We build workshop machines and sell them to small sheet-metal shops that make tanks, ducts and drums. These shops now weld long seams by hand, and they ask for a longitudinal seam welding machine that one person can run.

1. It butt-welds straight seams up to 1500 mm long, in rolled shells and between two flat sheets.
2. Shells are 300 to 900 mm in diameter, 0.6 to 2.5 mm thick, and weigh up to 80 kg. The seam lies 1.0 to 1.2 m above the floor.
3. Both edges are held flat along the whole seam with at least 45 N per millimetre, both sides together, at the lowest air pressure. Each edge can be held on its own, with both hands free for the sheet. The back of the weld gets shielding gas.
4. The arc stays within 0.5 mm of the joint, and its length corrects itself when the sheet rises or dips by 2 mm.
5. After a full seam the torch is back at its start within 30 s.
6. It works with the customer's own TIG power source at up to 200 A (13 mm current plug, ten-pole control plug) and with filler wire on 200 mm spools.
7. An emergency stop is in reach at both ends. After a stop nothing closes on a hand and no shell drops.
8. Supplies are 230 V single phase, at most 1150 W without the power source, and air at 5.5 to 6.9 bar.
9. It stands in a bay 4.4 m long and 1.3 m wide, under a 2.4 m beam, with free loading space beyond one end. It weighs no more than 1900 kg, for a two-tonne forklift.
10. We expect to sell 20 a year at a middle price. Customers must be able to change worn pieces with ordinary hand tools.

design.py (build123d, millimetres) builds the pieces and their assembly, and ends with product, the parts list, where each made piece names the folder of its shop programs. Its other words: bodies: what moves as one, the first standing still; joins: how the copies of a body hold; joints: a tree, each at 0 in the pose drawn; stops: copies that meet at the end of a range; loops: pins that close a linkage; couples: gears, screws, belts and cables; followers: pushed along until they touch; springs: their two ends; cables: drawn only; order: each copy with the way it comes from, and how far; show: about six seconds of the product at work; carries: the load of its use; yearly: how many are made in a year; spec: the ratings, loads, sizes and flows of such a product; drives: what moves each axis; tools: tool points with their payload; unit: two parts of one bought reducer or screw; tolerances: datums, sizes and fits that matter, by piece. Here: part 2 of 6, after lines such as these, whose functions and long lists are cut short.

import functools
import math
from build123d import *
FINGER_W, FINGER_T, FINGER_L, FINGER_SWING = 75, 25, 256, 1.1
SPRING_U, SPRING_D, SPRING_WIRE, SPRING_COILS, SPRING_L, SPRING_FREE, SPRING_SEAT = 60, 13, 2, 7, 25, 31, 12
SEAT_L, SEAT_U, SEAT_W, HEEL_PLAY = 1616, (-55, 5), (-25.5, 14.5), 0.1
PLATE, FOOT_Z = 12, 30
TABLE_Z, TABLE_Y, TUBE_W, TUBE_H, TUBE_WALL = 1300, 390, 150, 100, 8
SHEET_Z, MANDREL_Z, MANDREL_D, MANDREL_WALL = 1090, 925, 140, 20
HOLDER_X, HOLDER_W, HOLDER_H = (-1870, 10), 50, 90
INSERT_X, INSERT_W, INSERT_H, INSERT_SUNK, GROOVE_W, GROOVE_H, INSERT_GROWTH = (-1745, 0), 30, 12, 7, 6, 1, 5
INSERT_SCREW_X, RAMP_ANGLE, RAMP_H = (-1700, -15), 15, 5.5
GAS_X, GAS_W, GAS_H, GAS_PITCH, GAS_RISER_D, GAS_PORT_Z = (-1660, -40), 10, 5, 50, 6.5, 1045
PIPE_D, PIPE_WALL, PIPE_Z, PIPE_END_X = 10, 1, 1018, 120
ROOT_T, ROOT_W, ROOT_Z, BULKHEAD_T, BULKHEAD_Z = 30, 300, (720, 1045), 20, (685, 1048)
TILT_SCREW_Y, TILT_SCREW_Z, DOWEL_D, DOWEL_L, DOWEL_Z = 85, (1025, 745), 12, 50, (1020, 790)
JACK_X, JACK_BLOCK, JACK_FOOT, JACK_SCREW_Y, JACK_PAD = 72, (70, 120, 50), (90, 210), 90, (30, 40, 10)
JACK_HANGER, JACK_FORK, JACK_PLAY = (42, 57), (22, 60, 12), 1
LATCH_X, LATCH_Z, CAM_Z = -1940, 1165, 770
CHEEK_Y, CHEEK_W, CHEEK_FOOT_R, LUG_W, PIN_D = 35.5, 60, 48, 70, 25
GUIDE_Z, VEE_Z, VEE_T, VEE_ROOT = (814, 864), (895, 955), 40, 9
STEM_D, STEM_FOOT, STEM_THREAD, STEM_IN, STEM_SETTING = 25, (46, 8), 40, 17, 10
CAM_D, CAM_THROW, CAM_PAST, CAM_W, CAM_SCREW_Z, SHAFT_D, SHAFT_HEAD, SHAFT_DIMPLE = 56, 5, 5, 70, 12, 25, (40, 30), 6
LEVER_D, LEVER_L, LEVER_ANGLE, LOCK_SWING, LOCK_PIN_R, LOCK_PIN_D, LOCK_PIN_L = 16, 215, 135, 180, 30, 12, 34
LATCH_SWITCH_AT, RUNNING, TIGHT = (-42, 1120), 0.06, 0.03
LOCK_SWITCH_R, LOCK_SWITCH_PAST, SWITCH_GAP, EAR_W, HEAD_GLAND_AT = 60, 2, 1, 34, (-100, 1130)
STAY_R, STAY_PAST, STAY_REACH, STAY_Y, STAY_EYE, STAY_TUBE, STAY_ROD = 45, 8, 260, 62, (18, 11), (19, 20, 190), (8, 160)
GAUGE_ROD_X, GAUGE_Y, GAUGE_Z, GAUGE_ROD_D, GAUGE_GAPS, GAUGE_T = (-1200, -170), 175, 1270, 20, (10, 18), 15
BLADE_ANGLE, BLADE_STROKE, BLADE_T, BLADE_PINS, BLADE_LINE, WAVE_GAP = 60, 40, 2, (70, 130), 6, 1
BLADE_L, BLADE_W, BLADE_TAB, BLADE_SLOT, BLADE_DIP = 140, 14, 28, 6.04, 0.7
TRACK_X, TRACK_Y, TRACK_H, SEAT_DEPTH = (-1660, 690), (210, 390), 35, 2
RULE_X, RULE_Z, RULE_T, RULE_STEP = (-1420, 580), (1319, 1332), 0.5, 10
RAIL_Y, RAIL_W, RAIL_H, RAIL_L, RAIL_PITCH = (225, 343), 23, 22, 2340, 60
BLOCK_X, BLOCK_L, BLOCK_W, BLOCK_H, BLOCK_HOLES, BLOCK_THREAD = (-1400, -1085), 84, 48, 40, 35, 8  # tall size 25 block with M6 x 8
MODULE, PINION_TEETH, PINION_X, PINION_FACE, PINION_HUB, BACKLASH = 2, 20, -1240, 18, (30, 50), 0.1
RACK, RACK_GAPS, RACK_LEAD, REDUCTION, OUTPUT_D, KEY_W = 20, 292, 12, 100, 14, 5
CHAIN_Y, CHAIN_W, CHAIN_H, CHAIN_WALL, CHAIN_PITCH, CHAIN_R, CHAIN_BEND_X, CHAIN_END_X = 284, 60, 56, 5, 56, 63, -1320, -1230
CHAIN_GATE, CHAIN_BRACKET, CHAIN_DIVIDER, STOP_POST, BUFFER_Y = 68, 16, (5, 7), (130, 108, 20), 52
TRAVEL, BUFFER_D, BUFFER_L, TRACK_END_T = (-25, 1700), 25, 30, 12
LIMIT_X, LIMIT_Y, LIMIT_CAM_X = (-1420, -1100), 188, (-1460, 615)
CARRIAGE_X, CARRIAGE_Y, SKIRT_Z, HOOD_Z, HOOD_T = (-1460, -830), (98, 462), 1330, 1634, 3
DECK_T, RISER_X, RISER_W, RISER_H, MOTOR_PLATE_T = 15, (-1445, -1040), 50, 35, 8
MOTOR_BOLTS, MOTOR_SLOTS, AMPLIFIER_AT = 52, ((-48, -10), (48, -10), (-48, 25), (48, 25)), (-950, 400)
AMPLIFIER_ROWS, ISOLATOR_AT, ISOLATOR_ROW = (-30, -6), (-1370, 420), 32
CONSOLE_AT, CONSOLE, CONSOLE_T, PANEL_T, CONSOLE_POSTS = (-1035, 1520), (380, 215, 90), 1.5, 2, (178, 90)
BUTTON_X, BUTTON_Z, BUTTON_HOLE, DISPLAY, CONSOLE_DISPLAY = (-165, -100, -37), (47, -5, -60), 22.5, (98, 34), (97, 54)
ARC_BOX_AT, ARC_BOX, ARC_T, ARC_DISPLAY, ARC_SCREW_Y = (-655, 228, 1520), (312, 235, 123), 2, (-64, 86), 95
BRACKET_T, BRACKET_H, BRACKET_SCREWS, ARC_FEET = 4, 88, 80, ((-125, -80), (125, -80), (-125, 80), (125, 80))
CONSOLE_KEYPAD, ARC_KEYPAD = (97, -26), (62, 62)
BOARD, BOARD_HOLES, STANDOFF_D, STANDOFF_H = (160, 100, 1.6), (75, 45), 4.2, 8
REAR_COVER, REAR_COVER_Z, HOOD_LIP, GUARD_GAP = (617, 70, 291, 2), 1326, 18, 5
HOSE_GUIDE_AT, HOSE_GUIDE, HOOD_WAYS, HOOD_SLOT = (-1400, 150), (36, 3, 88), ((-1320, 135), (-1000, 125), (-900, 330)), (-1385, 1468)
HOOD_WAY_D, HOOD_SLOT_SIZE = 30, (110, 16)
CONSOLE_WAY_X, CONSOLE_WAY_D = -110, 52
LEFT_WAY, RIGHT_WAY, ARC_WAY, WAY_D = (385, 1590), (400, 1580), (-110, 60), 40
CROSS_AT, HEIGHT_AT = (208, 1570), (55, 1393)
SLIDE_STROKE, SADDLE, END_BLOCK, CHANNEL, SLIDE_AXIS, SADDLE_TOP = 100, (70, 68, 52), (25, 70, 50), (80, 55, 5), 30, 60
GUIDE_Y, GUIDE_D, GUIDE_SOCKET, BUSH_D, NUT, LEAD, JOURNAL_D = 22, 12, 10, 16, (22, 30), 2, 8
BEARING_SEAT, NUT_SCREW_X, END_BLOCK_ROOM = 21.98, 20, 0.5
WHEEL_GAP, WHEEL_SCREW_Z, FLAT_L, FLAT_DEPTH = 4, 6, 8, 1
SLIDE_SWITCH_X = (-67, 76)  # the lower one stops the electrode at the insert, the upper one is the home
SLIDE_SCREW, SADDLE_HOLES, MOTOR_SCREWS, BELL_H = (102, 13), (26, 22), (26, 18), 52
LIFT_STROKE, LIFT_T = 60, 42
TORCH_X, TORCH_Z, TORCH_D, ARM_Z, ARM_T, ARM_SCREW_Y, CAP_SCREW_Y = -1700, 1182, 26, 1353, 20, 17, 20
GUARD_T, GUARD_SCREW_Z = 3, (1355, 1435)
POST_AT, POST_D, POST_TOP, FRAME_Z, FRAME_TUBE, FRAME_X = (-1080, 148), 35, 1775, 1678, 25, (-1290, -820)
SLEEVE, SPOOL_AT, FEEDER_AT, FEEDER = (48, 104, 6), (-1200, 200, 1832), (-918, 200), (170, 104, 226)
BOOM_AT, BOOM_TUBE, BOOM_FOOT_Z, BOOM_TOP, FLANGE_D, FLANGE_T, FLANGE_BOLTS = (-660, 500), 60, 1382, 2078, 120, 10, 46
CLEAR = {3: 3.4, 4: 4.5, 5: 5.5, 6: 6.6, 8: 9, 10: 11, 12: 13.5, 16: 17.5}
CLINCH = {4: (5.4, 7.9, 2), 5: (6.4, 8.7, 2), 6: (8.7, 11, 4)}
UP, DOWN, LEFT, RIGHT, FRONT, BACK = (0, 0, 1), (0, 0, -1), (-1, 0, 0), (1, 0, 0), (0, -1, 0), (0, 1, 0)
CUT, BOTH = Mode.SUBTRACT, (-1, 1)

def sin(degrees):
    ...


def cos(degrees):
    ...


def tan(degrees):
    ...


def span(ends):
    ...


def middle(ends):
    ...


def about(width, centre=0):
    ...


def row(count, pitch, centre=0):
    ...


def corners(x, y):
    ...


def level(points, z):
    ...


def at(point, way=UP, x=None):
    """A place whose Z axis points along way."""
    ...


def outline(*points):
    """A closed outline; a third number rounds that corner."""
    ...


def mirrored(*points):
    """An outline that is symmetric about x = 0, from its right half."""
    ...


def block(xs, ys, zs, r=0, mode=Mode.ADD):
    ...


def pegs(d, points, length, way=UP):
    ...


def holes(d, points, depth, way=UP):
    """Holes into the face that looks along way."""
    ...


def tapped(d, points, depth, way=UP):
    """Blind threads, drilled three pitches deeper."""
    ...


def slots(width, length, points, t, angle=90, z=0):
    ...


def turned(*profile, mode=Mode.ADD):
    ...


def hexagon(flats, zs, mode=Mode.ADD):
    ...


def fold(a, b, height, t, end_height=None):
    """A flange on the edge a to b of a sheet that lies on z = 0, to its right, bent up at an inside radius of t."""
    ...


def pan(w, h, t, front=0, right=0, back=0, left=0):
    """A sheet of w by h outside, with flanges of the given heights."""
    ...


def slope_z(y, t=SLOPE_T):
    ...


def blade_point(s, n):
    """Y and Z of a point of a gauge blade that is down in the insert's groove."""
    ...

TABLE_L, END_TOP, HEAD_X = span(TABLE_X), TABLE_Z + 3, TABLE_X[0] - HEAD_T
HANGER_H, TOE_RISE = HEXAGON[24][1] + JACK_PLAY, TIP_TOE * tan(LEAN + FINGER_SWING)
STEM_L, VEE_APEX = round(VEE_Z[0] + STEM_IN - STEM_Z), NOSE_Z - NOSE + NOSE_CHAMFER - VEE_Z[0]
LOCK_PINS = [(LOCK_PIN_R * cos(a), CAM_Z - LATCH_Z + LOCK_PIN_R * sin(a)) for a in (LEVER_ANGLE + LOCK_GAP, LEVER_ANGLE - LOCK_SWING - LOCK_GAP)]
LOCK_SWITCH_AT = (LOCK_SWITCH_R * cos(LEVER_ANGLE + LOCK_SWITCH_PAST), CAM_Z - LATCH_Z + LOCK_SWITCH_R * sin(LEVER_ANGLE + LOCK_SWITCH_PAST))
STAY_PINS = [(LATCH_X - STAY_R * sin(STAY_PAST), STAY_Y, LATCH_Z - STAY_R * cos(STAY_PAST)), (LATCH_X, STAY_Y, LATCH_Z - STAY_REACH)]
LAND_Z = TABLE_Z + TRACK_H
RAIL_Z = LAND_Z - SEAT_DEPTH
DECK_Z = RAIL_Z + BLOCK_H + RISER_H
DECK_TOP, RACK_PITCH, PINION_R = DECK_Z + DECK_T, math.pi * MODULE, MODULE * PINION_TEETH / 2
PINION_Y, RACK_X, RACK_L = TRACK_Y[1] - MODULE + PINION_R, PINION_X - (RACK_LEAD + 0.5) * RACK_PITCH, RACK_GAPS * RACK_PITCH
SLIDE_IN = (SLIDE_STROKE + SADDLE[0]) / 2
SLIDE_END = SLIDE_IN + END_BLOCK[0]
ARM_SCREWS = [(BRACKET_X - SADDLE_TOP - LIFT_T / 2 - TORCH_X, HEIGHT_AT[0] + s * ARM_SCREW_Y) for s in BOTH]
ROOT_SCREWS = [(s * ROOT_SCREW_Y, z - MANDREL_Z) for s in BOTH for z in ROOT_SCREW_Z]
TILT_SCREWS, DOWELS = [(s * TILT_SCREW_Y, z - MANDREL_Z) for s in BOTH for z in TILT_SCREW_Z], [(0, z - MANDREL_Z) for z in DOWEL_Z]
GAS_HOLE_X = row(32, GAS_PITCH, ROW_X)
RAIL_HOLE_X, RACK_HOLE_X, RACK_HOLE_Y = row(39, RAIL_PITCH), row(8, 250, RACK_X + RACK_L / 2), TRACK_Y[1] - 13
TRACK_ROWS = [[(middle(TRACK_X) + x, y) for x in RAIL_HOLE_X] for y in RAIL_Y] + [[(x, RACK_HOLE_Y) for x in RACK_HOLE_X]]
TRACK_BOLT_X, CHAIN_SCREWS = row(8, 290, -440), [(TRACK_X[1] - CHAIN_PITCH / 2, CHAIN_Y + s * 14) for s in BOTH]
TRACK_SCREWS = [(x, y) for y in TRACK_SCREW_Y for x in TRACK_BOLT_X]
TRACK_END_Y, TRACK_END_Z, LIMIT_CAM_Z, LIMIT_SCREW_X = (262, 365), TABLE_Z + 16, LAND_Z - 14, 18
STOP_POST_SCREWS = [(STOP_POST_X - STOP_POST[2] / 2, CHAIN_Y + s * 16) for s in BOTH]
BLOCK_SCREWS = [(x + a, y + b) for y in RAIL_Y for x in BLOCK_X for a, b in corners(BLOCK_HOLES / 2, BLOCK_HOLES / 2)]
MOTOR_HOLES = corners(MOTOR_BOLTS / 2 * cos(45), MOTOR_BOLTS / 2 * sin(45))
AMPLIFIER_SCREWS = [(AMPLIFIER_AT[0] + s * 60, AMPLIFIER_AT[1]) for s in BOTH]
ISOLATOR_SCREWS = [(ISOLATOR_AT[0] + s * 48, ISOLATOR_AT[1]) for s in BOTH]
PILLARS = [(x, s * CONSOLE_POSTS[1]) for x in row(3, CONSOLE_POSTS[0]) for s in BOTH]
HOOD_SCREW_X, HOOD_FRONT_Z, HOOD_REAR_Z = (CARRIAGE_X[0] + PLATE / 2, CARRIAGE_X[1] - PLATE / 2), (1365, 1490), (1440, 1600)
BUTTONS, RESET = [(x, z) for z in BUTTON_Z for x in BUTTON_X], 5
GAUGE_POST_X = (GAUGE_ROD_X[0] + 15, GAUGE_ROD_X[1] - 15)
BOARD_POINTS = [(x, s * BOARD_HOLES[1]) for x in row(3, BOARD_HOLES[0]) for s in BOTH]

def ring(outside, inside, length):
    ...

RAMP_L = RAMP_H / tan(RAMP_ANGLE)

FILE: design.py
def make_backing_insert():
    """Its ramp starts under the holder's top, and lifts the shell as that is pushed on."""
    with BuildPart() as p:
        side = outline((INSERT_X[0], 0), (INSERT_X[1], 0), (INSERT_X[1], INSERT_H), (INSERT_X[0] + RAMP_L, INSERT_H), (INSERT_X[0], INSERT_H - RAMP_H))
        extrude(Plane.XZ * side, INSERT_W / 2, both=True)
        slots(GROOVE_W, span(GAS_X), [(middle(GAS_X), 0)], GROOVE_H, 0, INSERT_H - GROOVE_H)
        holes(2, [(x, 1.5 * (-1) ** k, INSERT_H - GROOVE_H) for k, x in enumerate(GAS_HOLE_X)], INSERT_H - GROOVE_H)
        for d, depth in ((CLEAR[6], INSERT_H), (11, 7)):
            holes(d, [(INSERT_SCREW_X[1], 0, INSERT_H)], depth)
            slots(d, INSERT_GROWTH, [(INSERT_SCREW_X[0], 0)], depth, 0, INSERT_H - depth)  # the hot copper grows here
    return p.part


PIPE_R, PIPE_L = (HOLDER_W + PIPE_D) / 2, PIPE_END_X - HOLDER_X[0]


def make_water_pipe():
    with BuildPart() as p:
        with BuildLine() as path:
            Line((PIPE_L, -PIPE_R), (0, -PIPE_R))
            ThreePointArc((0, -PIPE_R), (-PIPE_R, 0), (0, PIPE_R))
            Line((0, PIPE_R), (PIPE_L, PIPE_R))
        with BuildSketch(Plane(origin=(PIPE_L, -PIPE_R, 0), z_dir=LEFT)):
            Circle(PIPE_D / 2)
            Circle(PIPE_D / 2 - PIPE_WALL, mode=CUT)
        sweep(path=path.wire())
    return p.part


RETURN_AT = (-35, -150)


def make_root_plate():
    """Four tilt screws bear on the bulkhead and aim the insert along the fingers; the root screws draw the plate onto them."""
    with BuildPart() as p:
        block(about(ROOT_W), (ROOT_Z[0] - MANDREL_Z, ROOT_Z[1] - MANDREL_Z), (0, ROOT_T))
        holes(16, level(ROOT_SCREWS + TILT_SCREWS, ROOT_T), ROOT_T)
        holes(DOWEL_D, level(DOWELS, ROOT_T), ROOT_T)
        holes(10, [(*RETURN_AT, ROOT_T)], ROOT_T)  # welding return
    return p.part


def make_jack_pad():
    with BuildPart() as p:
        block((-JACK_PAD[0], JACK_HANGER[1]), about(JACK_PAD[1]), (0, JACK_PAD[2]))
    return p.part


def make_jack_hanger():
    with BuildPart() as p:
        block(JACK_HANGER, about(JACK_PAD[1]), (0, HANGER_H))
    return p.part


def make_jack_fork():
    """It reaches under the jack screw's head, so that the screw draws the mandrel down as well as lifting it."""
    reach, w, t = JACK_FORK
    with BuildPart() as p:
        block((-reach, JACK_HANGER[1]), about(w), (0, t), 4)
        slots(26, 2 * reach, [(-reach, 0)], t, 0)
    return p.part


def make_jack_block():
    w, length, h = JACK_BLOCK
    with BuildPart() as p:
        block(about(w), about(length), (0, h))
        holes(24, [(0, 0, h)], h)
    return p.part


def make_jack_foot():
    with BuildPart() as p:
        block(about(JACK_FOOT[0]), about(JACK_FOOT[1]), (0, PLATE), 8)
        holes(28, [(0, 0, PLATE)], PLATE)
        holes(CLEAR[6], [(0, s * JACK_SCREW_Y, PLATE) for s in BOTH], PLATE)
    return p.part


def make_pipe_union():
    """The pipe's end is the origin."""
    with BuildPart() as p:
        hexagon(17, (-12, 14))
        pegs(9, [(0, 0, 14)], 20)
        holes(PIPE_D, [(0, 0, -12)], 12, DOWN)
        holes(7, [(0, 0, 34)], 34)
    return p.part


def make_return_lug():
    with BuildPart() as p:
        block((-12, 30), about(24), (0, 3), 3)
        pegs(18, [(26, 0, 9.5)], 34, RIGHT)
        holes(10.5, [(0, 0, 3)], 3)
    return p.part


def make_hose_nipple():
    with BuildPart() as p:
        pegs(10, [(0, 0, 0)], 8, DOWN)
        hexagon(14, (0, 8))
        pegs(9, [(0, 0, 8)], 14)
        holes(5, [(0, 0, 22)], 30)
    return p.part


# ---------------------------------------------------------------- latch
def make_latch_lug():
    with BuildPart() as p:
        block((-CHEEK_W / 2, HEAD_X - LATCH_X), about(LUG_W), about(CHEEK_W))
        holes(PIN_D, [(0, -LUG_W / 2, 0)], LUG_W, FRONT)
        holes(8, [(0, 0, CHEEK_W / 2)], CHEEK_W / 2)
    return p.part


def make_latch_stop():
    with BuildPart() as p:
        block((CHEEK_W / 2, HEAD_X - LATCH_X), about(30), about(15))
    return p.part


def pin_profile(d, length):
    return [(0, length), (d / 2 - 1, length), (d / 2, length - 1), (d / 2, 1), (d / 2 - 1, 0), (0, 0)]


PIN_L = 2 * (CHEEK_Y + PLATE) + 4
PIN_PROFILE = pin_profile(PIN_D - RUNNING, PIN_L)


def make_latch_pin():
    with BuildPart() as p:
        turned(*PIN_PROFILE)
    return p.part


def make_latch_cheek():
    drop = CAM_Z - LATCH_Z
    with BuildPart() as p:
        with BuildSketch():
            with Locations((0, drop / 2)):
                SlotCenterToCenter(-drop, CHEEK_W, rotation=90)
            with Locations((0, drop)):
                Circle(CHEEK_FOOT_R)
            SlotCenterPoint((LOCK_SWITCH_AT[0] / 2, (drop + LOCK_SWITCH_AT[1]) / 2), LOCK_SWITCH_AT, EAR_W)
        extrude(amount=PLATE)
        holes(PIN_D, [(0, 0, PLATE)], PLATE)
        holes(SHAFT_D, [(0, drop, PLATE)], PLATE)
        holes(LOCK_PIN_D + 0.2, level(LOCK_PINS, PLATE), PLATE)
        holes(8, [(*LOCK_SWITCH_AT, PLATE)], PLATE)
    return p.part


def make_latch_guide():
    with BuildPart() as p:
        block(about(CHEEK_W - 10), about(2 * CHEEK_Y), (0, span(GUIDE_Z)))
        holes(STEM_D, [(0, 0, span(GUIDE_Z))], span(GUIDE_Z))
    return p.part


def make_vee_block():
    top, apex = span(VEE_Z), VEE_APEX
    with BuildPart() as p:
        extrude(outline((-LUG_W / 2, 0), (LUG_W / 2, 0), (LUG_W / 2, top), (top - apex, top), (0, apex, VEE_ROOT), (apex - top, top), (-LUG_W / 2, top)), VEE_T)
        tapped(16, [(0, 0, VEE_T / 2)], STEM_IN + STEM_SETTING, FRONT)
    return p.part


STEM_R, FOOT_R = (STEM_D - RUNNING) / 2, STEM_FOOT[0] / 2
STEM_PROFILE = [(0, STEM_L), (6.5, STEM_L), (8, STEM_L - 1.5), (8, STEM_L - STEM_THREAD), (STEM_R, STEM_L - STEM_THREAD), (STEM_R, STEM_FOOT[1] + 1), (STEM_R + 1, STEM_FOOT[1]),
                (FOOT_R, STEM_FOOT[1]), (FOOT_R, 1), (FOOT_R - 1, 0), (0, 0)]


def make_latch_stem():
    """Its thread sets the vee to the mandrel's height; its hardened foot rides on the cam, and keeps it in the guide when the latch is swung up."""
    with BuildPart() as p:
        turned(*STEM_PROFILE)
    return p.part


CAM_PROFILE = pin_profile(CAM_D, CAM_W)


def make_lock_cam():
    """Its bore lies off centre by the throw."""
    with BuildPart() as p:
        turned(*CAM_PROFILE)
        holes(SHAFT_D, [(0, -CAM_THROW, CAM_W)], CAM_W)
        holes(8, [(-CAM_D / 2, -CAM_THROW, CAM_SCREW_Z)], CAM_D / 2, LEFT)
    return p.part


SHAFT_L = 2 * (CHEEK_Y + PLATE) + 2
SHAFT_PROFILE = [(0, SHAFT_L), ((SHAFT_D - RUNNING) / 2 - 1, SHAFT_L), ((SHAFT_D - RUNNING) / 2, SHAFT_L - 1), ((SHAFT_D - RUNNING) / 2, 0), (SHAFT_HEAD[0] / 2, 0), (SHAFT_HEAD[0] / 2, 2 - SHAFT_HEAD[1]), (SHAFT_HEAD[0] / 2 - 2, -SHAFT_HEAD[1]), (0, -SHAFT_HEAD[1])]


def make_lock_shaft():
    """The cam's screw stands in a dimple, and drives it as a pin would."""
    angle = LEVER_ANGLE - CAM_PAST - 180
    way = Vector(cos(angle), sin(angle), 0)
    with BuildPart() as p:
        turned(*SHAFT_PROFILE)
        holes(LEVER_D + 0.2, [(SHAFT_HEAD[0] / 2, 0, -SHAFT_HEAD[1] / 2)], SHAFT_HEAD[0], RIGHT)
        holes(6, [(0, 0, -SHAFT_HEAD[1])], SHAFT_HEAD[1] / 2, DOWN)
        holes(8.2, [way * SHAFT_D / 2 + Vector(0, 0, (SHAFT_L + CAM_W) / 2 - 0.5 - CAM_SCREW_Z)], SHAFT_DIMPLE, way)
    return p.part


def make_lock_lever():
    with BuildPart() as p:
        pegs(LEVER_D, [(0, 0, 0)], LEVER_L)
    return p.part


def make_lock_pin():
    with BuildPart() as p:
        pegs(LOCK_PIN_D, [(0, 0, 0)], LOCK_PIN_L)
    return p.part


def proximity_switch(length, d=12):
    """Threaded with a pitch of 1, its sensing face on z = 0."""
    with BuildPart() as p:
        pegs(d, [(0, 0, 0)], length)
        pegs(2 * d / 3, [(0, 0, length)], 2 * d / 3)
    return p.part


def make_stay_lug():
    with BuildPart() as p:
        extrude(outline((-15, -15, 12), (HEAD_X - STAY_PINS[0][0], -15), (HEAD_X - STAY_PINS[0][0], 15), (-15, 15, 12)), PLATE)
        holes(6, [(0, 0, PLATE)], PLATE)
    return p.part


def make_stay_boss():
    return ring(20, 6, STAY_Y - CHEEK_Y - PLATE)


def stay_eye():
    """An end fitting of the gas spring, which runs along Z."""
    pegs(STAY_EYE[0], [(0, -STAY_EYE[1] / 2, 0)], STAY_EYE[1], BACK)
    holes(8.1, [(0, STAY_EYE[1] / 2, 0)], STAY_EYE[1], BACK)


def make_stay_tube():
    d, neck, length = STAY_TUBE
    with BuildPart() as p:
        turned((0, 0), (4, 0), (4, neck), (d / 2, neck, 2), (d / 2, length, 2), (0, length))
        holes(STAY_ROD[0] + RUNNING, [(0, 0, length)], length - 2 * neck)
        stay_eye()
    return p.part


def make_stay_rod():
    with BuildPart() as p:
        pegs(STAY_ROD[0], [(0, 0, 0)], STAY_ROD[1])
        stay_eye()
    return p.part


# ---------------------------------------------------------------- alignment gauges
def make_gauge_rod():
    with BuildPart() as p:
        pegs(GAUGE_ROD_D, [(0, 0, 0)], span(GAUGE_ROD_X))
        holes(CLEAR[6], [(0, GAUGE_ROD_D / 2, x - GAUGE_ROD_X[0]) for x in GAUGE_POST_X], GAUGE_ROD_D, BACK)
    return p.part


def on_slope(*points):
    """An outline across the rear slope, with the gauge rod's axis as its origin."""
    return outline(*[(y - GAUGE_Y, z - GAUGE_Z, *r) for y, z, *r in points])


def make_gauge_post():
    low, high = about(50, GAUGE_Y)
    with BuildPart() as p:
        extrude(on_slope((low, slope_z(low)), (high, slope_z(high)), (high, GAUGE_Z), (low, GAUGE_Z)), GAUGE_T)
        holes(GAUGE_ROD_D, [(0, 0, GAUGE_T)], GAUGE_T)
        holes(6, [(0, 0, GAUGE_T / 2)], 30, BACK)
    return p.part


def make_gauge_carrier():
    low, high = about(50, GAUGE_Y)
    with BuildPart() as p:
        extrude(on_slope((high, slope_z(high)), (high, GAUGE_Z + 20, 4), (low, GAUGE_Z + 20, 4), (low, GAUGE_Z + 6, 4), (54, 1218, 10), (17, 1150, 7), (35, 1139, 7),
                         (57, 1176), (63, 1176), (68, slope_z(68))), GAUGE_T)
        holes(GAUGE_ROD_D + 0.3, [(0, 0, GAUGE_T)], GAUGE_T)
        holes(8, [(0, 20, GAUGE_T / 2)], 20, BACK)
        holes(5, [(y - GAUGE_Y, z - GAUGE_Z, GAUGE_T) for y, z in (blade_point(s, BLADE_LINE) for s in BLADE_PINS)], GAUGE_T)
    return p.part


def make_gauge_blade():
    """Its point is the origin; the edge that rises from there stands upright on the seam. A finger moves it by the tab."""
    low, high = about(BLADE_W, BLADE_LINE)
    with BuildPart() as p:
        extrude(outline((0, 0), (0.6, low), (BLADE_L, low), (BLADE_L, high), (high * tan(BLADE_ANGLE), high)), BLADE_T)
        fold((BLADE_L, low), (BLADE_L, high), BLADE_TAB, BLADE_T)
        slots(BLADE_SLOT, BLADE_STROKE, [(s - BLADE_STROKE / 2, BLADE_LINE) for s in BLADE_PINS], BLADE_T, 0)
    return p.part


def shoulder_screw(d, length, head, key, thread, thread_length):
    """The end of its shoulder, which is drawn up tight, is the origin."""
    with BuildPart() as p:
        pegs(thread, [(0, 0, 0)], thread_length, DOWN)
        pegs(d, [(0, 0, 0)], length)
        pegs(head[0], [(0, 0, length)], head[1])
        hexagon(key, (length + head[1] / 2, length + head[1]), CUT)
    return p.part


def make_shoulder_screw():
    return shoulder_screw(6, BLADE_T + WAVE_GAP, (10, 4.5), 3, 5, 9)


def make_spring_screw():
    return shoulder_screw(8, SEAT_W[1] + FINGER_T / 2 - SPRING_SEAT + SPRING_L, (13, 5.5), 4, 6, 11)


def make_stay_screw():
    return shoulder_screw(8, STAY_EYE[1] + 1, (13, 5.5), 4, 6, 11)


def make_star_knob():
    """The tip of its M8 stud is the origin."""
    with BuildPart() as p:
        turned((0, 0), (4, 0), (4, 14), (9, 14), (9, 22), (20, 25), (20, 33, 3), (0, 33))
        holes(12, [(22 * cos(a), 22 * sin(a), 33) for a in range(0, 360, 60)], 12)
    return p.part


# ---------------------------------------------------------------- track and travel drive
def make_track():
    """Both rails lie against the shoulders of the land that carries the chain. Each bolt draws it onto two set screws, which level it on the welded tube."""
    land = (RAIL_Y[0] + RAIL_W / 2, RAIL_Y[1] - RAIL_W / 2)
    seat = TRACK_H - SEAT_DEPTH
    with BuildPart() as p:
        block(TRACK_X, TRACK_Y, (0, seat))
        block(TRACK_X, land, (seat, TRACK_H))
        tapped(6, [(x, y, seat) for threads in TRACK_ROWS for x, y in threads], 15)
        tapped(6, level(CHAIN_SCREWS, TRACK_H), 14)
        tapped(8, level(STOP_POST_SCREWS, TRACK_H), 16)
        holes(CLEAR[8], [(x, CHAIN_Y, TRACK_H) for x in TRACK_BOLT_X], TRACK_H)
        holes(15, [(x, CHAIN_Y, TRACK_H) for x in TRACK_BOLT_X], 11)
        holes(8, level(TRACK_SCREWS, TRACK_H), TRACK_H)
        tapped(8, [(TRACK_X[1], y, TRACK_END_Z - TABLE_Z) for y in TRACK_END_Y], 16, RIGHT)
        tapped(5, [(x + s * LIMIT_SCREW_X, TRACK_Y[0], LIMIT_CAM_Z - TABLE_Z - 12) for x in LIMIT_CAM_X for s in BOTH], 12, FRONT)
    return p.part


def make_track_rule():
    ticks = row(span(RULE_X) // RULE_STEP - 1, RULE_STEP)
    with BuildPart() as p:
        block(about(span(RULE_X)), (-span(RULE_Z), 0), (0, RULE_T))
        for xs, length in ((ticks, 5), (ticks[9::10], 10)):
            with Locations(*[(x, 0, RULE_T) for x in xs]):
                Box(0.8, 2 * length, RULE_T, mode=CUT)
    return p.part


def rail_section(play):
    half = RAIL_W / 2 + play
    return Plane.YZ * mirrored((half, 0), (half, 7 + play), (half - 3, 10 + play), (half - 3, 13 - play), (half, 16 - play), (half, RAIL_H - 2 + play), (half - 2, RAIL_H + play))


def make_rail():
    with BuildPart() as p:
        extrude(rail_section(0), RAIL_L / 2, both=True)
        holes(7, [(x, 0, RAIL_H) for x in RAIL_HOLE_X], RAIL_H)
        holes(11, [(x, 0, RAIL_H) for x in RAIL_HOLE_X], 9)
    return p.part


def make_runner_block():
    with BuildPart() as p:
        block(about(58), about(BLOCK_W), (5.5, BLOCK_H))
        block(about(BLOCK_L), about(BLOCK_W - 2), (6, BLOCK_H - 1))
        extrude(rail_section(0.04), BLOCK_L / 2, both=True, mode=CUT)
        holes(6, level(corners(BLOCK_HOLES / 2, BLOCK_HOLES / 2), BLOCK_H), BLOCK_THREAD)
    return p.part


def make_rack():
    """Its pitch line lies on y = 0."""
    root, tip = (RACK_PITCH / 4 - 1.25 * MODULE * tan(20), -1.25 * MODULE), (RACK_PITCH / 4 + MODULE * tan(20), MODULE)
    teeth = [((k + 0.5) * RACK_PITCH + s * x, y) for k in range(RACK_GAPS) for s, (x, y) in ((-1, tip), (-1, root), (1, root), (1, tip))]
    with BuildPart() as p:
        extrude(outline((RACK_L, MODULE), (RACK_L, MODULE - RACK), (0, MODULE - RACK), (0, MODULE), *teeth), RACK)
        points = [(x - RACK_X, RACK_HOLE_Y - TRACK_Y[1] + MODULE, RACK) for x in RACK_HOLE_X]
        holes(7, points, RACK)
        holes(11, points, 7)
    return p.part


def gear_outline():
    """Involute teeth of 20 degrees, one of them on X."""
    base, root, tip = PINION_R * cos(20), PINION_R - 1.25 * MODULE, PINION_R + MODULE

    def half_tooth(r):
        roll = math.acos(base / r)
        return math.degrees((RACK_PITCH / 2 - BACKLASH) / (2 * PINION_R) + tan(20) - math.radians(20) - math.tan(roll) + roll)

    def polar(r, a):
        return r * cos(a), r * sin(a)

    flank, step = [(r, half_tooth(r)) for r in (base, PINION_R, tip)], 360 / PINION_TEETH
    foot = [(base, flank[0][1]), (root + 0.45, flank[0][1] + 0.7), (root, flank[0][1] + 3)]
    with BuildSketch() as sketch:
        with BuildLine():
            for a in row(PINION_TEETH, step, step / 2):
                for s in BOTH:
                    ThreePointArc(*[polar(r, a + s * b) for r, b in flank])
                    ThreePointArc(*[polar(r, a + s * b) for r, b in foot])
                Line(polar(tip, a - flank[2][1]), polar(tip, a + flank[2][1]))
                Line(polar(root, a + foot[2][1]), polar(root, a + step - foot[2][1]))
        make_face()
    return sketch.sketch


PINION_PROFILE = [(0, PINION_HUB[1]), (PINION_HUB[0] / 2 - 1, PINION_HUB[1]), (PINION_HUB[0] / 2, PINION_HUB[1] - 1), (PINION_HUB[0] / 2, PINION_FACE), (PINION_R + MODULE, PINION_FACE), (PINION_R + MODULE, 0), (0, 0)]
KEYWAY_TOP, PINION_SCREW_Z = OUTPUT_D / 2 + 2.3, 36


def make_pinion():
    with BuildPart() as p:
        extrude(gear_outline(), PINION_FACE)
        turned(*PINION_PROFILE[:4], (0, PINION_FACE))
        holes(OUTPUT_D, [(0, 0, 0)], PINION_HUB[1], DOWN)
        block((0, KEYWAY_TOP), about(KEY_W), (0, PINION_HUB[1]), mode=CUT)  # keyway to DIN 6885
        holes(6, [(0, PINION_HUB[0] / 2, PINION_SCREW_Z)], PINION_HUB[0] / 2, BACK)
    return p.part


def make_travel_motor():
    """Planetary reducer, servo motor and encoder cap, standing on the flange."""
    with BuildPart() as p:
        turned((0, -4), (20, -4), (20, 0), (31, 0), (31, 70), (29, 70), (29, 74), (31.5, 74), (31.5, 190), (27, 190), (27, 215, 3), (0, 215))
        pegs(14, [(20, 0, 202)], 14, RIGHT)
        turned((0, -4), (7.05, -4), (7.05, 20), (24.05, 20), (24.05, 40.1), (4.05, 40.1), (4.05, 85), (18.5, 85), (18.5, 175), (4.05, 175), (4.05, 205), (0, 205), mode=CUT)
        holes(5, level(MOTOR_HOLES, 0), 12, DOWN)
    return p.part


def make_travel_rotor():
    with BuildPart() as p:
        turned((0, 40.1), (4, 40.1), (4, 85.1), (18, 85.1), (18, 174.9), (4, 174.9), (4, 204.9), (0, 204.9))
    return p.part


def make_travel_output():
    r = (OUTPUT_D - 0.02) / 2
    with BuildPart() as p:
        turned((0, -70), (r - 0.5, -70), (r, -69.5), (r, 20.05), (24, 20.05), (24, 40), (0, 40))
        block((0, KEYWAY_TOP - 0.2), about(KEY_W - RUNNING), (-66, -28))
    return p.part


def make_motor_plate():
    with BuildPart() as p:
        block(about(124), (-36, 44), (0, MOTOR_PLATE_T), 6)
        holes(40.3, [(0, 0, MOTOR_PLATE_T)], MOTOR_PLATE_T)
        holes(CLEAR[5], level(MOTOR_HOLES, MOTOR_PLATE_T), MOTOR_PLATE_T)
        slots(CLEAR[6], 3, MOTOR_SLOTS, MOTOR_PLATE_T)
    return p.part


CHAIN_LINKS = int((TRACK_X[1] - CHAIN_BEND_X) / CHAIN_PITCH) + 1


def make_chain_run():
    """The links that lie on the track, from the fixed end toward the free end; a divider keeps the torch's leads from the others."""
    length, half = CHAIN_LINKS * CHAIN_PITCH, CHAIN_W / 2
    links = [(x, 0) for x in row(CHAIN_LINKS, CHAIN_PITCH, -length / 2)]
    with BuildPart() as p:
        block((-length, 0), about(CHAIN_W), (0, CHAIN_H))
        block((-length, 0), about(CHAIN_W - 2 * CHAIN_WALL), (CHAIN_WALL, CHAIN_H - CHAIN_WALL), mode=CUT)
        with Locations(*level(links, CHAIN_H)):
            Box(CHAIN_PITCH - 18, CHAIN_W - 2 * CHAIN_WALL, 2 * CHAIN_WALL, mode=CUT)
        block((-length, 130 - length), about(CHAIN_W - 2 * CHAIN_WALL), (CHAIN_WALL, CHAIN_H), mode=CUT)
        block((130 - length, 0), CHAIN_DIVIDER, (CHAIN_WALL, CHAIN_H - CHAIN_WALL))
        with Locations(*[(x - CHAIN_PITCH / 2, s * half, CHAIN_H / 2) for x, _ in links[1:] for s in BOTH]):
            Box(5, 4, CHAIN_H, mode=CUT)
        for s in BOTH:
            holes(14, [(x, s * half, CHAIN_H - 22) for x, _ in links], 2, (0, s, 0))
        holes(CLEAR[6], [(x - TRACK_X[1], y - CHAIN_Y, CHAIN_WALL) for x, y in CHAIN_SCREWS], CHAIN_WALL)
    return p.part

def make_chain_bend():
    # The bend rolls on at half the carriage's speed, and the upper run trails out through the gate in the left end; it is drawn rigid and rides with the carriage
    reach, inner = CHAIN_END_X - CHAIN_BEND_X, CHAIN_W / 2 - CHAIN_WALL
    with BuildPart() as p:
        for inset, ys, mode in ((0, about(CHAIN_W), Mode.ADD), *[(CHAIN_WALL, ys, CUT) for ys in ((-inner, CHAIN_DIVIDER[0]), (CHAIN_DIVIDER[1], inner))]):
            with BuildSketch(Plane.XZ.offset(-ys[1])):
                with Locations((reach, 0)):
                    SlotCenterToCenter(2 * reach, 2 * CHAIN_R + CHAIN_H - 2 * inset)
                    SlotCenterToCenter(2 * reach, 2 * CHAIN_R - CHAIN_H + 2 * inset, mode=CUT)
                add(outline((-200, CHAIN_H / 2 - CHAIN_R + 0.5), (-30, CHAIN_H / 2 - CHAIN_R + 0.5), (-30, 0), (reach, 0), (reach, 200), (-200, 200)), mode=Mode.INTERSECT)
            extrude(amount=span(ys), mode=mode)
        block((reach - CHAIN_BRACKET, reach), about(CHAIN_W), (CHAIN_R - CHAIN_H / 2 - 26, CHAIN_R - CHAIN_H / 2 + 1))
        holes(6, [(reach, s * 16, CHAIN_R - CHAIN_H / 2 - 14) for s in BOTH], CHAIN_BRACKET, RIGHT)
    return p.part


CHAIN_AXIS_Z = LAND_Z + CHAIN_H / 2 + CHAIN_R
CHAIN_SCREW_Z = CHAIN_AXIS_Z + CHAIN_R - CHAIN_H / 2 - 14


def make_chain_post():
    with BuildPart() as p:
        block(about(CHAIN_W), (0, CHAIN_SCREW_Z + 12 - DECK_TOP), (0, 10))
        holes(CLEAR[6], [(s * 16, CHAIN_SCREW_Z - DECK_TOP, 10) for s in BOTH], 10)
    return p.part


BUFFER_Z = (DECK_Z + 20, DECK_Z - RISER_H / 2)


def make_track_end():
    top, rail, notch = DECK_Z - 4 - TABLE_Z, RAIL_Z + RAIL_H - TABLE_Z, about(CHAIN_W + 4, CHAIN_Y)
    with BuildPart() as p:
        extrude(outline((TRACK_Y[0], 2), (TRACK_Y[1], 2), (TRACK_Y[1], rail, 4), (notch[1], rail, 4), (notch[1], TRACK_H, 4), (notch[0], TRACK_H, 4), (notch[0], top, 4), (TRACK_Y[0], top, 4)), TRACK_END_T)
        holes(CLEAR[8], [(y, TRACK_END_Z - TABLE_Z, TRACK_END_T) for y in TRACK_END_Y], TRACK_END_T)
        holes(6, [(RAIL_Y[0], BUFFER_Z[1] - TABLE_Z, TRACK_END_T)], TRACK_END_T)
    return p.part


def make_stop_post():
    """Its two buffers meet the carriage on either side of the chain's gate."""
    w, h, t = STOP_POST
    with BuildPart() as p:
        extrude(mirrored((28, 0), (28, 45, 8), (w / 2, 75, 8), (w / 2, h, 6)), t)
        holes(CLEAR[8], [(y - CHAIN_Y, h, t / 2) for _, y in STOP_POST_SCREWS], h, BACK)
        holes(6, [(s * BUFFER_Y, BUFFER_Z[0] - LAND_Z, t) for s in BOTH], t)
    return p.part


def make_buffer():
    with BuildPart() as p:
        turned((0, -8), (3, -8), (3, 0), (BUFFER_D / 2, 0), (BUFFER_D / 2, BUFFER_L, 3), (0, BUFFER_L))
    return p.part


def make_limit_cam():
    """The inductive switch passes 2 mm over it, and its thread sets that gap."""
    with BuildPart() as p:
        block(about(60), (-20, 12), (0, 30))
        holes(CLEAR[5], [(s * LIMIT_SCREW_X, -12, 30) for s in BOTH], 30)
    return p.part


# ---------------------------------------------------------------- carriage
def on_deck(points):
    return [(x - CARRIAGE_X[0], y, DECK_T) for x, y in points]


def make_deck():
    length = span(CARRIAGE_X)
    with BuildPart() as p:
        block((PLATE, length - PLATE), CARRIAGE_Y, (0, DECK_T))
        block((0, CHAIN_BEND_X - CARRIAGE_X[0]), about(CHAIN_GATE, CHAIN_Y), (0, DECK_T), 4, CUT)
        slots(70, 100, [(PINION_X - CARRIAGE_X[0], PINION_Y + 50)], DECK_T)  # the travel drive slides out to the rear
        holes(CLEAR[6], on_deck(BLOCK_SCREWS), DECK_T)
        holes(6, on_deck([(PINION_X + a, PINION_Y + b) for a, b in MOTOR_SLOTS]), DECK_T)
        holes(5, on_deck(AMPLIFIER_SCREWS + ISOLATOR_SCREWS), DECK_T)
        holes(12, on_deck([(x, LIMIT_Y) for x in LIMIT_X]), DECK_T)
        holes(POST_D + 0.2, on_deck([POST_AT]), DECK_T)
    return p.part


def make_riser():
    with BuildPart() as p:
        block(about(span(RISER_X)), about(RISER_W), (0, RISER_H))
        holes(CLEAR[6], [(x - middle(RISER_X), y - RAIL_Y[0], RISER_H) for x, y in BLOCK_SCREWS[:8]], RISER_H)
    return p.part


def carriage_end(*rear):
    """An end plate that straddles the track, with the hood's screws in its edges; its origin is at the deck's height."""
    (y0, y1), top, foot = CARRIAGE_Y, HOOD_Z - DECK_Z, SKIRT_Z - DECK_Z
    step, guard = CHAIN_Y + CHAIN_GATE / 2, RAIL_Z + RAIL_H + GUARD_GAP - DECK_Z  # it comes down on rear rail and rack to keep fingers from the pinion
    extrude(outline((y0, top, 4), (y0, foot), (174, foot, 6), (174, 0, 6), (step, 0, 6), (step, guard, 6), (396, guard, 4), *rear, (y1, top, 4)), PLATE)
    tapped(5, [(y0, z - DECK_Z, PLATE / 2) for z in HOOD_FRONT_Z], 10, LEFT)
    tapped(5, [(y1, z - DECK_Z, PLATE / 2) for z in HOOD_REAR_Z], 10, RIGHT)


def make_left_end():
    with BuildPart() as p:
        carriage_end((396, SKIRT_Z - DECK_Z, 6), (CARRIAGE_Y[1], SKIRT_Z - DECK_Z))
        holes(6, [(CROSS_AT[0] + a, CROSS_AT[1] - DECK_Z + b, PLATE) for a, b in corners(*SLIDE_SCREW)], PLATE)
        block(about(CHAIN_GATE, CHAIN_Y), (-20, CHAIN_AXIS_Z + CHAIN_R + CHAIN_GATE / 2 - DECK_Z), (0, PLATE), 4, CUT)  # gate for the chain
        holes(WAY_D, [(LEFT_WAY[0], LEFT_WAY[1] - DECK_Z, PLATE)], PLATE)
    return p.part


def make_right_end():
    low, high, ear = BOOM_FOOT_Z - BOOM_TUBE - 6 - DECK_Z, BOOM_FOOT_Z + 6 - DECK_Z, BOOM_AT[1] + BOOM_TUBE / 2 + 8
    with BuildPart() as p:
        carriage_end((396, low, 6), (ear, low, 6), (ear, high, 6), (CARRIAGE_Y[1], high))
        holes(6, [(ARC_BOX_AT[1] + s * BRACKET_SCREWS, BRACKET_SCREW_Z - DECK_Z, PLATE) for s in BOTH], PLATE)
        holes(WAY_D, [(RIGHT_WAY[0], RIGHT_WAY[1] - DECK_Z, PLATE)], PLATE)
    return p.part


BRACKET_SCREW_Z = ARC_BOX_AT[2] - 45
HOOD_TOP = HOOD_Z + HOOD_T
HOOD = at((middle(CARRIAGE_X), middle(CARRIAGE_Y), HOOD_TOP), DOWN, RIGHT)


def make_hood():
    """Drawn lying on its top."""
    half = span(CARRIAGE_Y) / 2 + HOOD_T

    def on_front(points):
        return [(x - middle(CARRIAGE_X), half, HOOD_TOP - z) for x, z in points]

    def on_top(points):
        return [(x - middle(CARRIAGE_X), middle(CARRIAGE_Y) - y, HOOD_T) for x, y in points]

    with BuildPart() as p:
        pan(span(CARRIAGE_X), 2 * half, HOOD_T, front=HOOD_LIP, back=HOOD_TOP - SKIRT_Z)
        holes(CLEAR[5], on_front([(x, z) for x in HOOD_SCREW_X for z in HOOD_FRONT_Z]), HOOD_T, BACK)
        holes(CLINCH[5][0], on_front([(CONSOLE_AT[0] + a, CONSOLE_AT[1] + b) for a, b in PILLARS]), HOOD_T, BACK)
        holes(CONSOLE_WAY_D, on_front([(CONSOLE_AT[0] + CONSOLE_WAY_X, CONSOLE_AT[1])]), HOOD_T, BACK)
        holes(40, on_front([(-1410, SKIRT_Z)]), HOOD_T, BACK)
        block(about(HOOD_SLOT_SIZE[0], HOOD_SLOT[0] - middle(CARRIAGE_X)), (half - HOOD_T, half), about(HOOD_SLOT_SIZE[1], HOOD_TOP - HOOD_SLOT[1]), mode=CUT)
        holes(POST_D + 4, on_top([POST_AT]), HOOD_T)
        holes(HOOD_WAY_D, on_top([HOSE_GUIDE_AT, *HOOD_WAYS]), HOOD_T)
    return p.part


REAR_COVER_X = CARRIAGE_X[0] + REAR_COVER[0] / 2


def make_rear_cover():
    """It turns in under the pinion; with it off, travel drive and amplifier can be changed."""
    length, depth, h, t = REAR_COVER
    with BuildPart() as p:
        pan(length, depth, t, back=h)
        block((length / 2, CARRIAGE_X[1] - REAR_COVER_X), (depth / 2 - t, depth / 2), (BOOM_FOOT_Z + 10 - REAR_COVER_Z, h))
        holes(CLEAR[5], [(x - REAR_COVER_X, depth / 2, z - REAR_COVER_Z) for x in HOOD_SCREW_X for z in HOOD_REAR_Z], t, BACK)
    return p.part


def make_hose_guide():
    return ring(HOSE_GUIDE[0], HOSE_GUIDE[0] - 2 * HOSE_GUIDE[1], HOSE_GUIDE[2])


def make_amplifier():
    """One row of terminals for power, and one for signals."""
    with BuildPart() as p:
        block(about(134), about(76), (0, 3))
        block(about(104), about(76), (3, 34), 2)
        for y in AMPLIFIER_ROWS:
            block(about(90), about(12, y), (34, 46))
        holes(CLEAR[5], [(x - AMPLIFIER_AT[0], 0, 3) for x, _ in AMPLIFIER_SCREWS], 3)
    return p.part


def make_arc_isolator():
    """The terminals for torch and work stand at one end, those for the arc control at the other."""
    with BuildPart() as p:
        block(about(110), about(56), (0, 3), 3)
        block(about(84), about(56), (3, 34), 2)
        for s in BOTH:
            block(about(12, s * ISOLATOR_ROW), about(40), (34, 46))
        holes(CLEAR[5], [(x - ISOLATOR_AT[0], 0, 3) for x, _ in ISOLATOR_SCREWS], 3)
    return p.part


def make_console():
    w, h, depth = CONSOLE
    with BuildPart() as p:
        pan(w, h, CONSOLE_T, depth, depth, depth, depth)
        holes(CLEAR[5], level(PILLARS, CONSOLE_T), CONSOLE_T)
        holes(STANDOFF_D, [(60 + a, b, CONSOLE_T) for a, b in BOARD_POINTS], CONSOLE_T)
        holes(CONSOLE_WAY_D, [(CONSOLE_WAY_X, 0, CONSOLE_T)], CONSOLE_T)
    return p.part


def make_console_panel():
    with BuildPart() as p:
        block(about(CONSOLE[0]), about(CONSOLE[1]), (0, PANEL_T), 4)
        holes(CLEAR[5], level(PILLARS, PANEL_T), PANEL_T)
        holes(BUTTON_HOLE, level(BUTTONS, PANEL_T), PANEL_T)  # 22 mm controls to IEC 60947-5-1
        block(about(DISPLAY[0] + 1, CONSOLE_DISPLAY[0]), about(DISPLAY[1] + 1, CONSOLE_DISPLAY[1]), (0, PANEL_T), 1, CUT)
        slots(3, 17, [CONSOLE_KEYPAD], PANEL_T, 0)  # for the keypad's tail
    return p.part


def pillar(length):
    """A hexagon pillar with an M5 stud below and an M5 thread above."""
    with BuildPart() as p:
        hexagon(8, (0, length))
        pegs(5, [(0, 0, 0)], 8, DOWN)
        holes(5, [(0, 0, length)], 12)
    return p.part


def control(*head):
    """A 22 mm panel control with the given head."""
    with BuildPart() as p:
        turned((0, -42), (9, -42), (9, -14), (11, -14), (11, 0), (14.5, 0), *head)
    return p.part


def make_push_button():
    return control((14.5, 9), (12, 9), (12, 13, 2), (0, 13))


def make_knob():
    with BuildPart() as p:
        add(control((14.5, 6), (12, 8), (11, 20, 2), (0, 20)))
        block(about(5), about(26), (8, 25), 2)
    return p.part


def make_control_nut():
    return ring(29, 22, 7)


def make_display():
    """Its window stands in the panel, whose inner face is z = 0."""
    with BuildPart() as p:
        block(about(DISPLAY[0]), about(DISPLAY[1]), (0, PANEL_T + 0.5), 1)
        block(about(DISPLAY[0] + 20), about(DISPLAY[1] + 12), (-10, 0))
    return p.part


def make_console_keypad():
    with BuildPart() as p:
        block(about(130), about(104), (0, 0.5), 4)
        for x, y in corners(44, 31):
            block(about(24, x), about(28, y), (0.5, 2), 10)
        for s in BOTH:
            extrude(Plane.XY.offset(0.5) * outline((-17, 3 * s), (17, 3 * s), (0, 25 * s)), 1.5)
    return p.part


def make_arc_keypad():
    with BuildPart() as p:
        block((-48, 88), about(96), (0, 0.5), 3)
        for x, y in ((0, 30), (0, -30), (-31, 0), (31, 0), (71, 30), (71, 0), (71, -30)):
            block(about(22, x), about(22, y), (0.5, 2), 3)
    return p.part


def make_control_board():
    with BuildPart() as p:
        block(about(BOARD[0]), about(BOARD[1]), (0, BOARD[2]))
        holes(3.2, level(BOARD_POINTS, BOARD[2]), BOARD[2])
    return p.part


def make_arc_board():
    return make_control_board()


BRACKET_L = ARC_BOX_AT[0] + ARC_BOX[0] / 2 - CARRIAGE_X[1]
ARC_BRACKET = at((CARRIAGE_X[1] + BRACKET_L / 2, *ARC_BOX_AT[1:]), DOWN, RIGHT)


def make_arc_bracket():
    """Drawn lying on its top."""
    with BuildPart() as p:
        pan(BRACKET_L, ARC_BOX[1], BRACKET_T, front=(BRACKET_H, 22), back=(22, BRACKET_H), left=BRACKET_H)
        holes(CLEAR[6], [(-BRACKET_L / 2, s * BRACKET_SCREWS, ARC_BOX_AT[2] - BRACKET_SCREW_Z) for s in BOTH], BRACKET_T, LEFT)
        holes(4, [(x + (BRACKET_L - ARC_BOX[0]) / 2, y, BRACKET_T) for x, y in ARC_FEET], BRACKET_T)
    return p.part


def make_arc_chassis():
    w, depth, h = ARC_BOX
    with BuildPart() as p:
        pan(w, depth, ARC_T, h, 24, h, 24)
        holes(CLEAR[4], level(ARC_FEET, ARC_T), ARC_T)
        holes(STANDOFF_D, [(a, 20 + b, ARC_T) for a, b in BOARD_POINTS], ARC_T)
        block(about(DISPLAY[0] + 1, ARC_DISPLAY[0]), (-depth / 2, ARC_T - depth / 2), about(DISPLAY[1] + 1, ARC_DISPLAY[1]), mode=CUT)
        holes(WAY_D, [(ARC_WAY[0], depth / 2, ARC_WAY[1])], ARC_T, BACK)
        block(about(20, ARC_KEYPAD[0]), (-depth / 2, ARC_T - depth / 2), about(3, ARC_KEYPAD[1]), mode=CUT)  # for the keypad's tail
        for s in BOTH:
            holes(CLINCH[4][0], [(s * w / 2, t * ARC_SCREW_Y, 15) for t in BOTH], ARC_T, (s, 0, 0))
    return p.part


def make_arc_cover():
    """Drawn lying on its top."""
    w, depth, h = ARC_BOX
    with BuildPart() as p:
        pan(w + 2 * ARC_T, depth, ARC_T, right=h + ARC_T, left=h + ARC_T)
        for s in BOTH:
            holes(CLEAR[4], [(s * (w / 2 + ARC_T), t * ARC_SCREW_Y, h + ARC_T - 15) for t in BOTH], ARC_T, (s, 0, 0))
    return p.part


# ---------------------------------------------------------------- torch slides
def make_slide_channel():
    w, h, wall = CHANNEL
    with BuildPart() as p:
        block(about(2 * SLIDE_END), about(w), (0, h))
        block(about(2 * SLIDE_END), about(w - 2 * wall), (wall, h), mode=CUT)
        holes(CLEAR[6], level(corners(*SLIDE_SCREW), wall), wall)
        holes(8, [(x, w / 2, SLIDE_AXIS) for x in SLIDE_SWITCH_X], wall, BACK)
    return p.part


def make_end_block():
    """Its origin is the screw's axis on the inner face; both sides stand clear of the channel's walls."""
    t, w, h = END_BLOCK
    with BuildPart() as p:
        block((0, t), about(w - 2 * END_BLOCK_ROOM), about(h))
        holes(14, [(0, 0, 0)], t, LEFT)
        holes(BEARING_SEAT, [(0, 0, 0)], 7, LEFT)  # seat of a 608 bearing
        holes(GUIDE_D, [(0, s * GUIDE_Y, 0) for s in BOTH], GUIDE_SOCKET, LEFT)
        points = [(SLIDE_SCREW[0] - SLIDE_IN, s * SLIDE_SCREW[1], h / 2) for s in BOTH]
        holes(CLEAR[6], points, h)
        holes(11, points, 7)
        tapped(5, [(t, y, z) for y, z in corners(*MOTOR_SCREWS)], 14, RIGHT)
    return p.part


def make_saddle():
    """Its origin is on the screw's axis."""
    length, w, h = SADDLE
    top = SADDLE_TOP - SLIDE_AXIS
    with BuildPart() as p:
        block(about(length), about(w), (top - h, top))
        holes(BUSH_D, [(length / 2, s * GUIDE_Y, 0) for s in BOTH], length, RIGHT)
        holes(14, [(length / 2, 0, 0)], length, RIGHT)
        holes(NUT[0], [(length / 2, 0, 0)], NUT[1], RIGHT)
        tapped(6, [(x, s * SADDLE_HOLES[1], top) for x in row(3, SADDLE_HOLES[0]) for s in BOTH], 15)
        holes(5, [(NUT_SCREW_X, 0, top)], top)
    return p.part


def make_guide_rod():
    with BuildPart() as p:
        Cylinder(GUIDE_D / 2, 2 * (SLIDE_IN + GUIDE_SOCKET) - 0.6)
    return p.part


def make_bearing_outer():
    """The outer ring of a 608 bearing with its balls and shields."""
    with BuildPart() as p:
        turned((8.7, 0), (11, 0), (11, 7), (8.7, 7), (8.7, 6.7), (6.3, 6.7), (6.3, 0.3), (8.7, 0.3))
    return p.part


def make_lead_screw():
    """Its long end has a flat for the handwheel's set screw."""
    r, seat = JOURNAL_D / 2, (JOURNAL_D + 0.008) / 2
    with BuildPart() as p:
        turned((0, -SLIDE_IN - 8), (seat, -SLIDE_IN - 8), (seat, -SLIDE_IN), (6, -SLIDE_IN), (6, SLIDE_IN), (seat, SLIDE_IN), (seat, SLIDE_IN + 8), (r, SLIDE_IN + 9), (r, SLIDE_END + 24), (0, SLIDE_END + 24))
        block((r - FLAT_DEPTH, r), about(JOURNAL_D), about(FLAT_L, SLIDE_END + WHEEL_GAP + WHEEL_SCREW_Z), mode=CUT)
    return p.part


WHEEL_PROFILE = [(0, 0), (10, 0), (11, -1), (11, -12), (27, -12), (28, -13), (28, -24), (26, -26), (0, -26)]


def make_handwheel():
    with BuildPart() as p:
        turned(*WHEEL_PROFILE)
        holes(JOURNAL_D, [(0, 0, 0)], 26)
        holes(5, [(11, 0, -WHEEL_SCREW_Z)], 11, RIGHT)
    return p.part


def make_motor_bell():
    with BuildPart() as p:
        block(about(END_BLOCK[1]), about(60), (0, BELL_H))
        holes(32, [(0, 0, BELL_H)], BELL_H)
        holes(CLEAR[5], level(corners(*MOTOR_SCREWS), BELL_H), BELL_H)
        holes(9, [(0, 30, 34)], 30, BACK)  # for the coupling's key
    return p.part


def make_height_motor():
    with BuildPart() as p:
        block(about(END_BLOCK[1] + 2), about(62), (0, 6), 4)
        pegs(31.9, [(0, 0, 0)], 3, DOWN)
        pegs(52, [(0, 0, 6)], 66)
        turned((0, -3), (4.05, -3), (4.05, 15), (15.5, 15), (15.5, 65), (0, 65), mode=CUT)
        holes(CLEAR[5], level(corners(*MOTOR_SCREWS), 6), 6)
    return p.part


def make_height_encoder():
    with BuildPart() as p:
        pegs(52, [(0, 0, 72)], 32)
        pegs(18, [(0, -20, 88)], 24, FRONT)
    return p.part


def make_height_rotor():
    with BuildPart() as p:
        turned((0, -25), (4, -25), (4, 15.05), (15, 15.05), (15, 64.95), (0, 64.95))
    return p.part


def make_slide_bracket():
    """Carries the height slide from the cross slide's saddle; its origin is the height slide's middle."""
    half, (y, z) = CHANNEL[0] / 2, (CROSS_AT[0] - HEIGHT_AT[0], CROSS_AT[1] - HEIGHT_AT[1])
    with BuildPart() as p:
        extrude(outline((-half, -SLIDE_END), (half, -SLIDE_END), (half, 10, 30), (y - 18, z - 36, 20), (y + 36, z - 36, 10), (y + 36, z + 34, 6), (y - 36, z + 34, 10), (half + 10, SLIDE_END, 20), (-half, SLIDE_END)), PLATE)
        holes(6, [(b, a, PLATE) for a, b in corners(*SLIDE_SCREW)], PLATE)
        holes(CLEAR[6], [(y + a, z + b, PLATE) for a, b in corners(*SADDLE_HOLES)], PLATE)
        tapped(5, [(-half, h - HEIGHT_AT[1], PLATE / 2) for h in GUARD_SCREW_Z], 10, LEFT)
    return p.part


def make_slide_guard():
    with BuildPart() as p:
        block((-8, 132), about(130), (0, GUARD_T), 4)
        holes(CLEAR[5], [(0, z - middle(GUARD_SCREW_Z), GUARD_T) for z in GUARD_SCREW_Z], GUARD_T)
        holes(6.5, [(x, -8, GUARD_T) for x in (48, 82)], GUARD_T)
    return p.part


LIFT_HOLES = [(x, s * SADDLE_HOLES[1]) for x in (0, SADDLE_HOLES[0]) for s in BOTH]
LIFT_FOOT = ARM_Z + ARM_T - HEIGHT_AT[1]


def make_lift_cylinder():
    with BuildPart() as p:
        block((-8, 82), about(90), (0, LIFT_T), 2)
        holes(12.1, [(82, s * 34, LIFT_T / 2) for s in BOTH], 90, RIGHT)
        holes(10.1, [(-8, 0, LIFT_T / 2)], 14, LEFT)
        holes(25, [(74, 0, LIFT_T / 2)], LIFT_STROKE + 8, RIGHT)
        holes(CLEAR[6], level(LIFT_HOLES, LIFT_T), LIFT_T)
        holes(11, level(LIFT_HOLES, LIFT_T), 7)
        pegs(12, [(x, 0, LIFT_T) for x in (12, 68)], 14)
    return p.part


def make_lift_rods():
    with BuildPart() as p:
        block((LIFT_FOOT, LIFT_FOOT + 10), about(82), (4, LIFT_T - 4))
        pegs(12, [(LIFT_FOOT + 10, s * 34, LIFT_T / 2) for s in BOTH], 90, RIGHT)
        pegs(10, [(LIFT_FOOT + 10, 0, LIFT_T / 2)], 80, RIGHT)
        pegs(24.9, [(66, 0, LIFT_T / 2)], 8, RIGHT)
        holes(6, [(LIFT_FOOT, s * ARM_SCREW_Y, LIFT_T / 2) for s in BOTH], 10, LEFT)
    return p.part


def make_torch_arm():
    """It insulates the torch from the machine; its origin is the torch's axis."""
    x = ARM_SCREWS[0][0]
    with BuildPart() as p:
        extrude(outline((0.5, -28), (34, -28, 10), (x + 16, 22, 10), (x + 16, 82, 6), (x - 17, 82, 10), (34, 28, 12), (0.5, 28)), ARM_T)
        holes(TORCH_D, [(0, 0, ARM_T)], ARM_T)
        holes(CLEAR[6], level(ARM_SCREWS, ARM_T), ARM_T)
        tapped(6, [(0.5, s * CAP_SCREW_Y, ARM_T / 2) for s in BOTH], 21, LEFT)
    return p.part


def make_torch_cap():
    with BuildPart() as p:
        block((-22, -0.5), about(56), (0, ARM_T))
        holes(TORCH_D, [(0, 0, ARM_T)], ARM_T)
        holes(CLEAR[6], [(-22, s * CAP_SCREW_Y, ARM_T / 2) for s in BOTH], 21.5, LEFT)
    return p.part


def make_torch():
    """The electrode's point is the origin; the cold-wire guide leads the arc."""
    r = TORCH_D / 2
    with BuildPart() as p:
        turned((0, 0), (1.2, 3), (1.2, 8), (6, 8), (9, 24), (9, 52), (r, 56), (r, 205), (9, 210), (9, 226), (0, 226))
        block((0, 50), about(12), (84, 98))
        pegs(6, [(8, 0, 8)], 98, (sin(24), 0, cos(24)))
    return p.part


# ---------------------------------------------------------------- wire feeder
def make_feeder_post():
    with BuildPart() as p:
        pegs(POST_D, [(0, 0, 0)], POST_TOP - DECK_Z)
    return p.part


def make_feeder_collar():
    return ring(SLEEVE[0], SLEEVE[0] - 2 * SLEEVE[2], FRAME_Z - HOOD_TOP)


def make_feeder_sleeve():
    with BuildPart() as p:
        add(ring(SLEEVE[0], SLEEVE[0] - 2 * SLEEVE[2], SLEEVE[1]))
        holes(6, [(0, -SLEEVE[0] / 2, 65)], SLEEVE[0] / 2, FRONT)
    return p.part
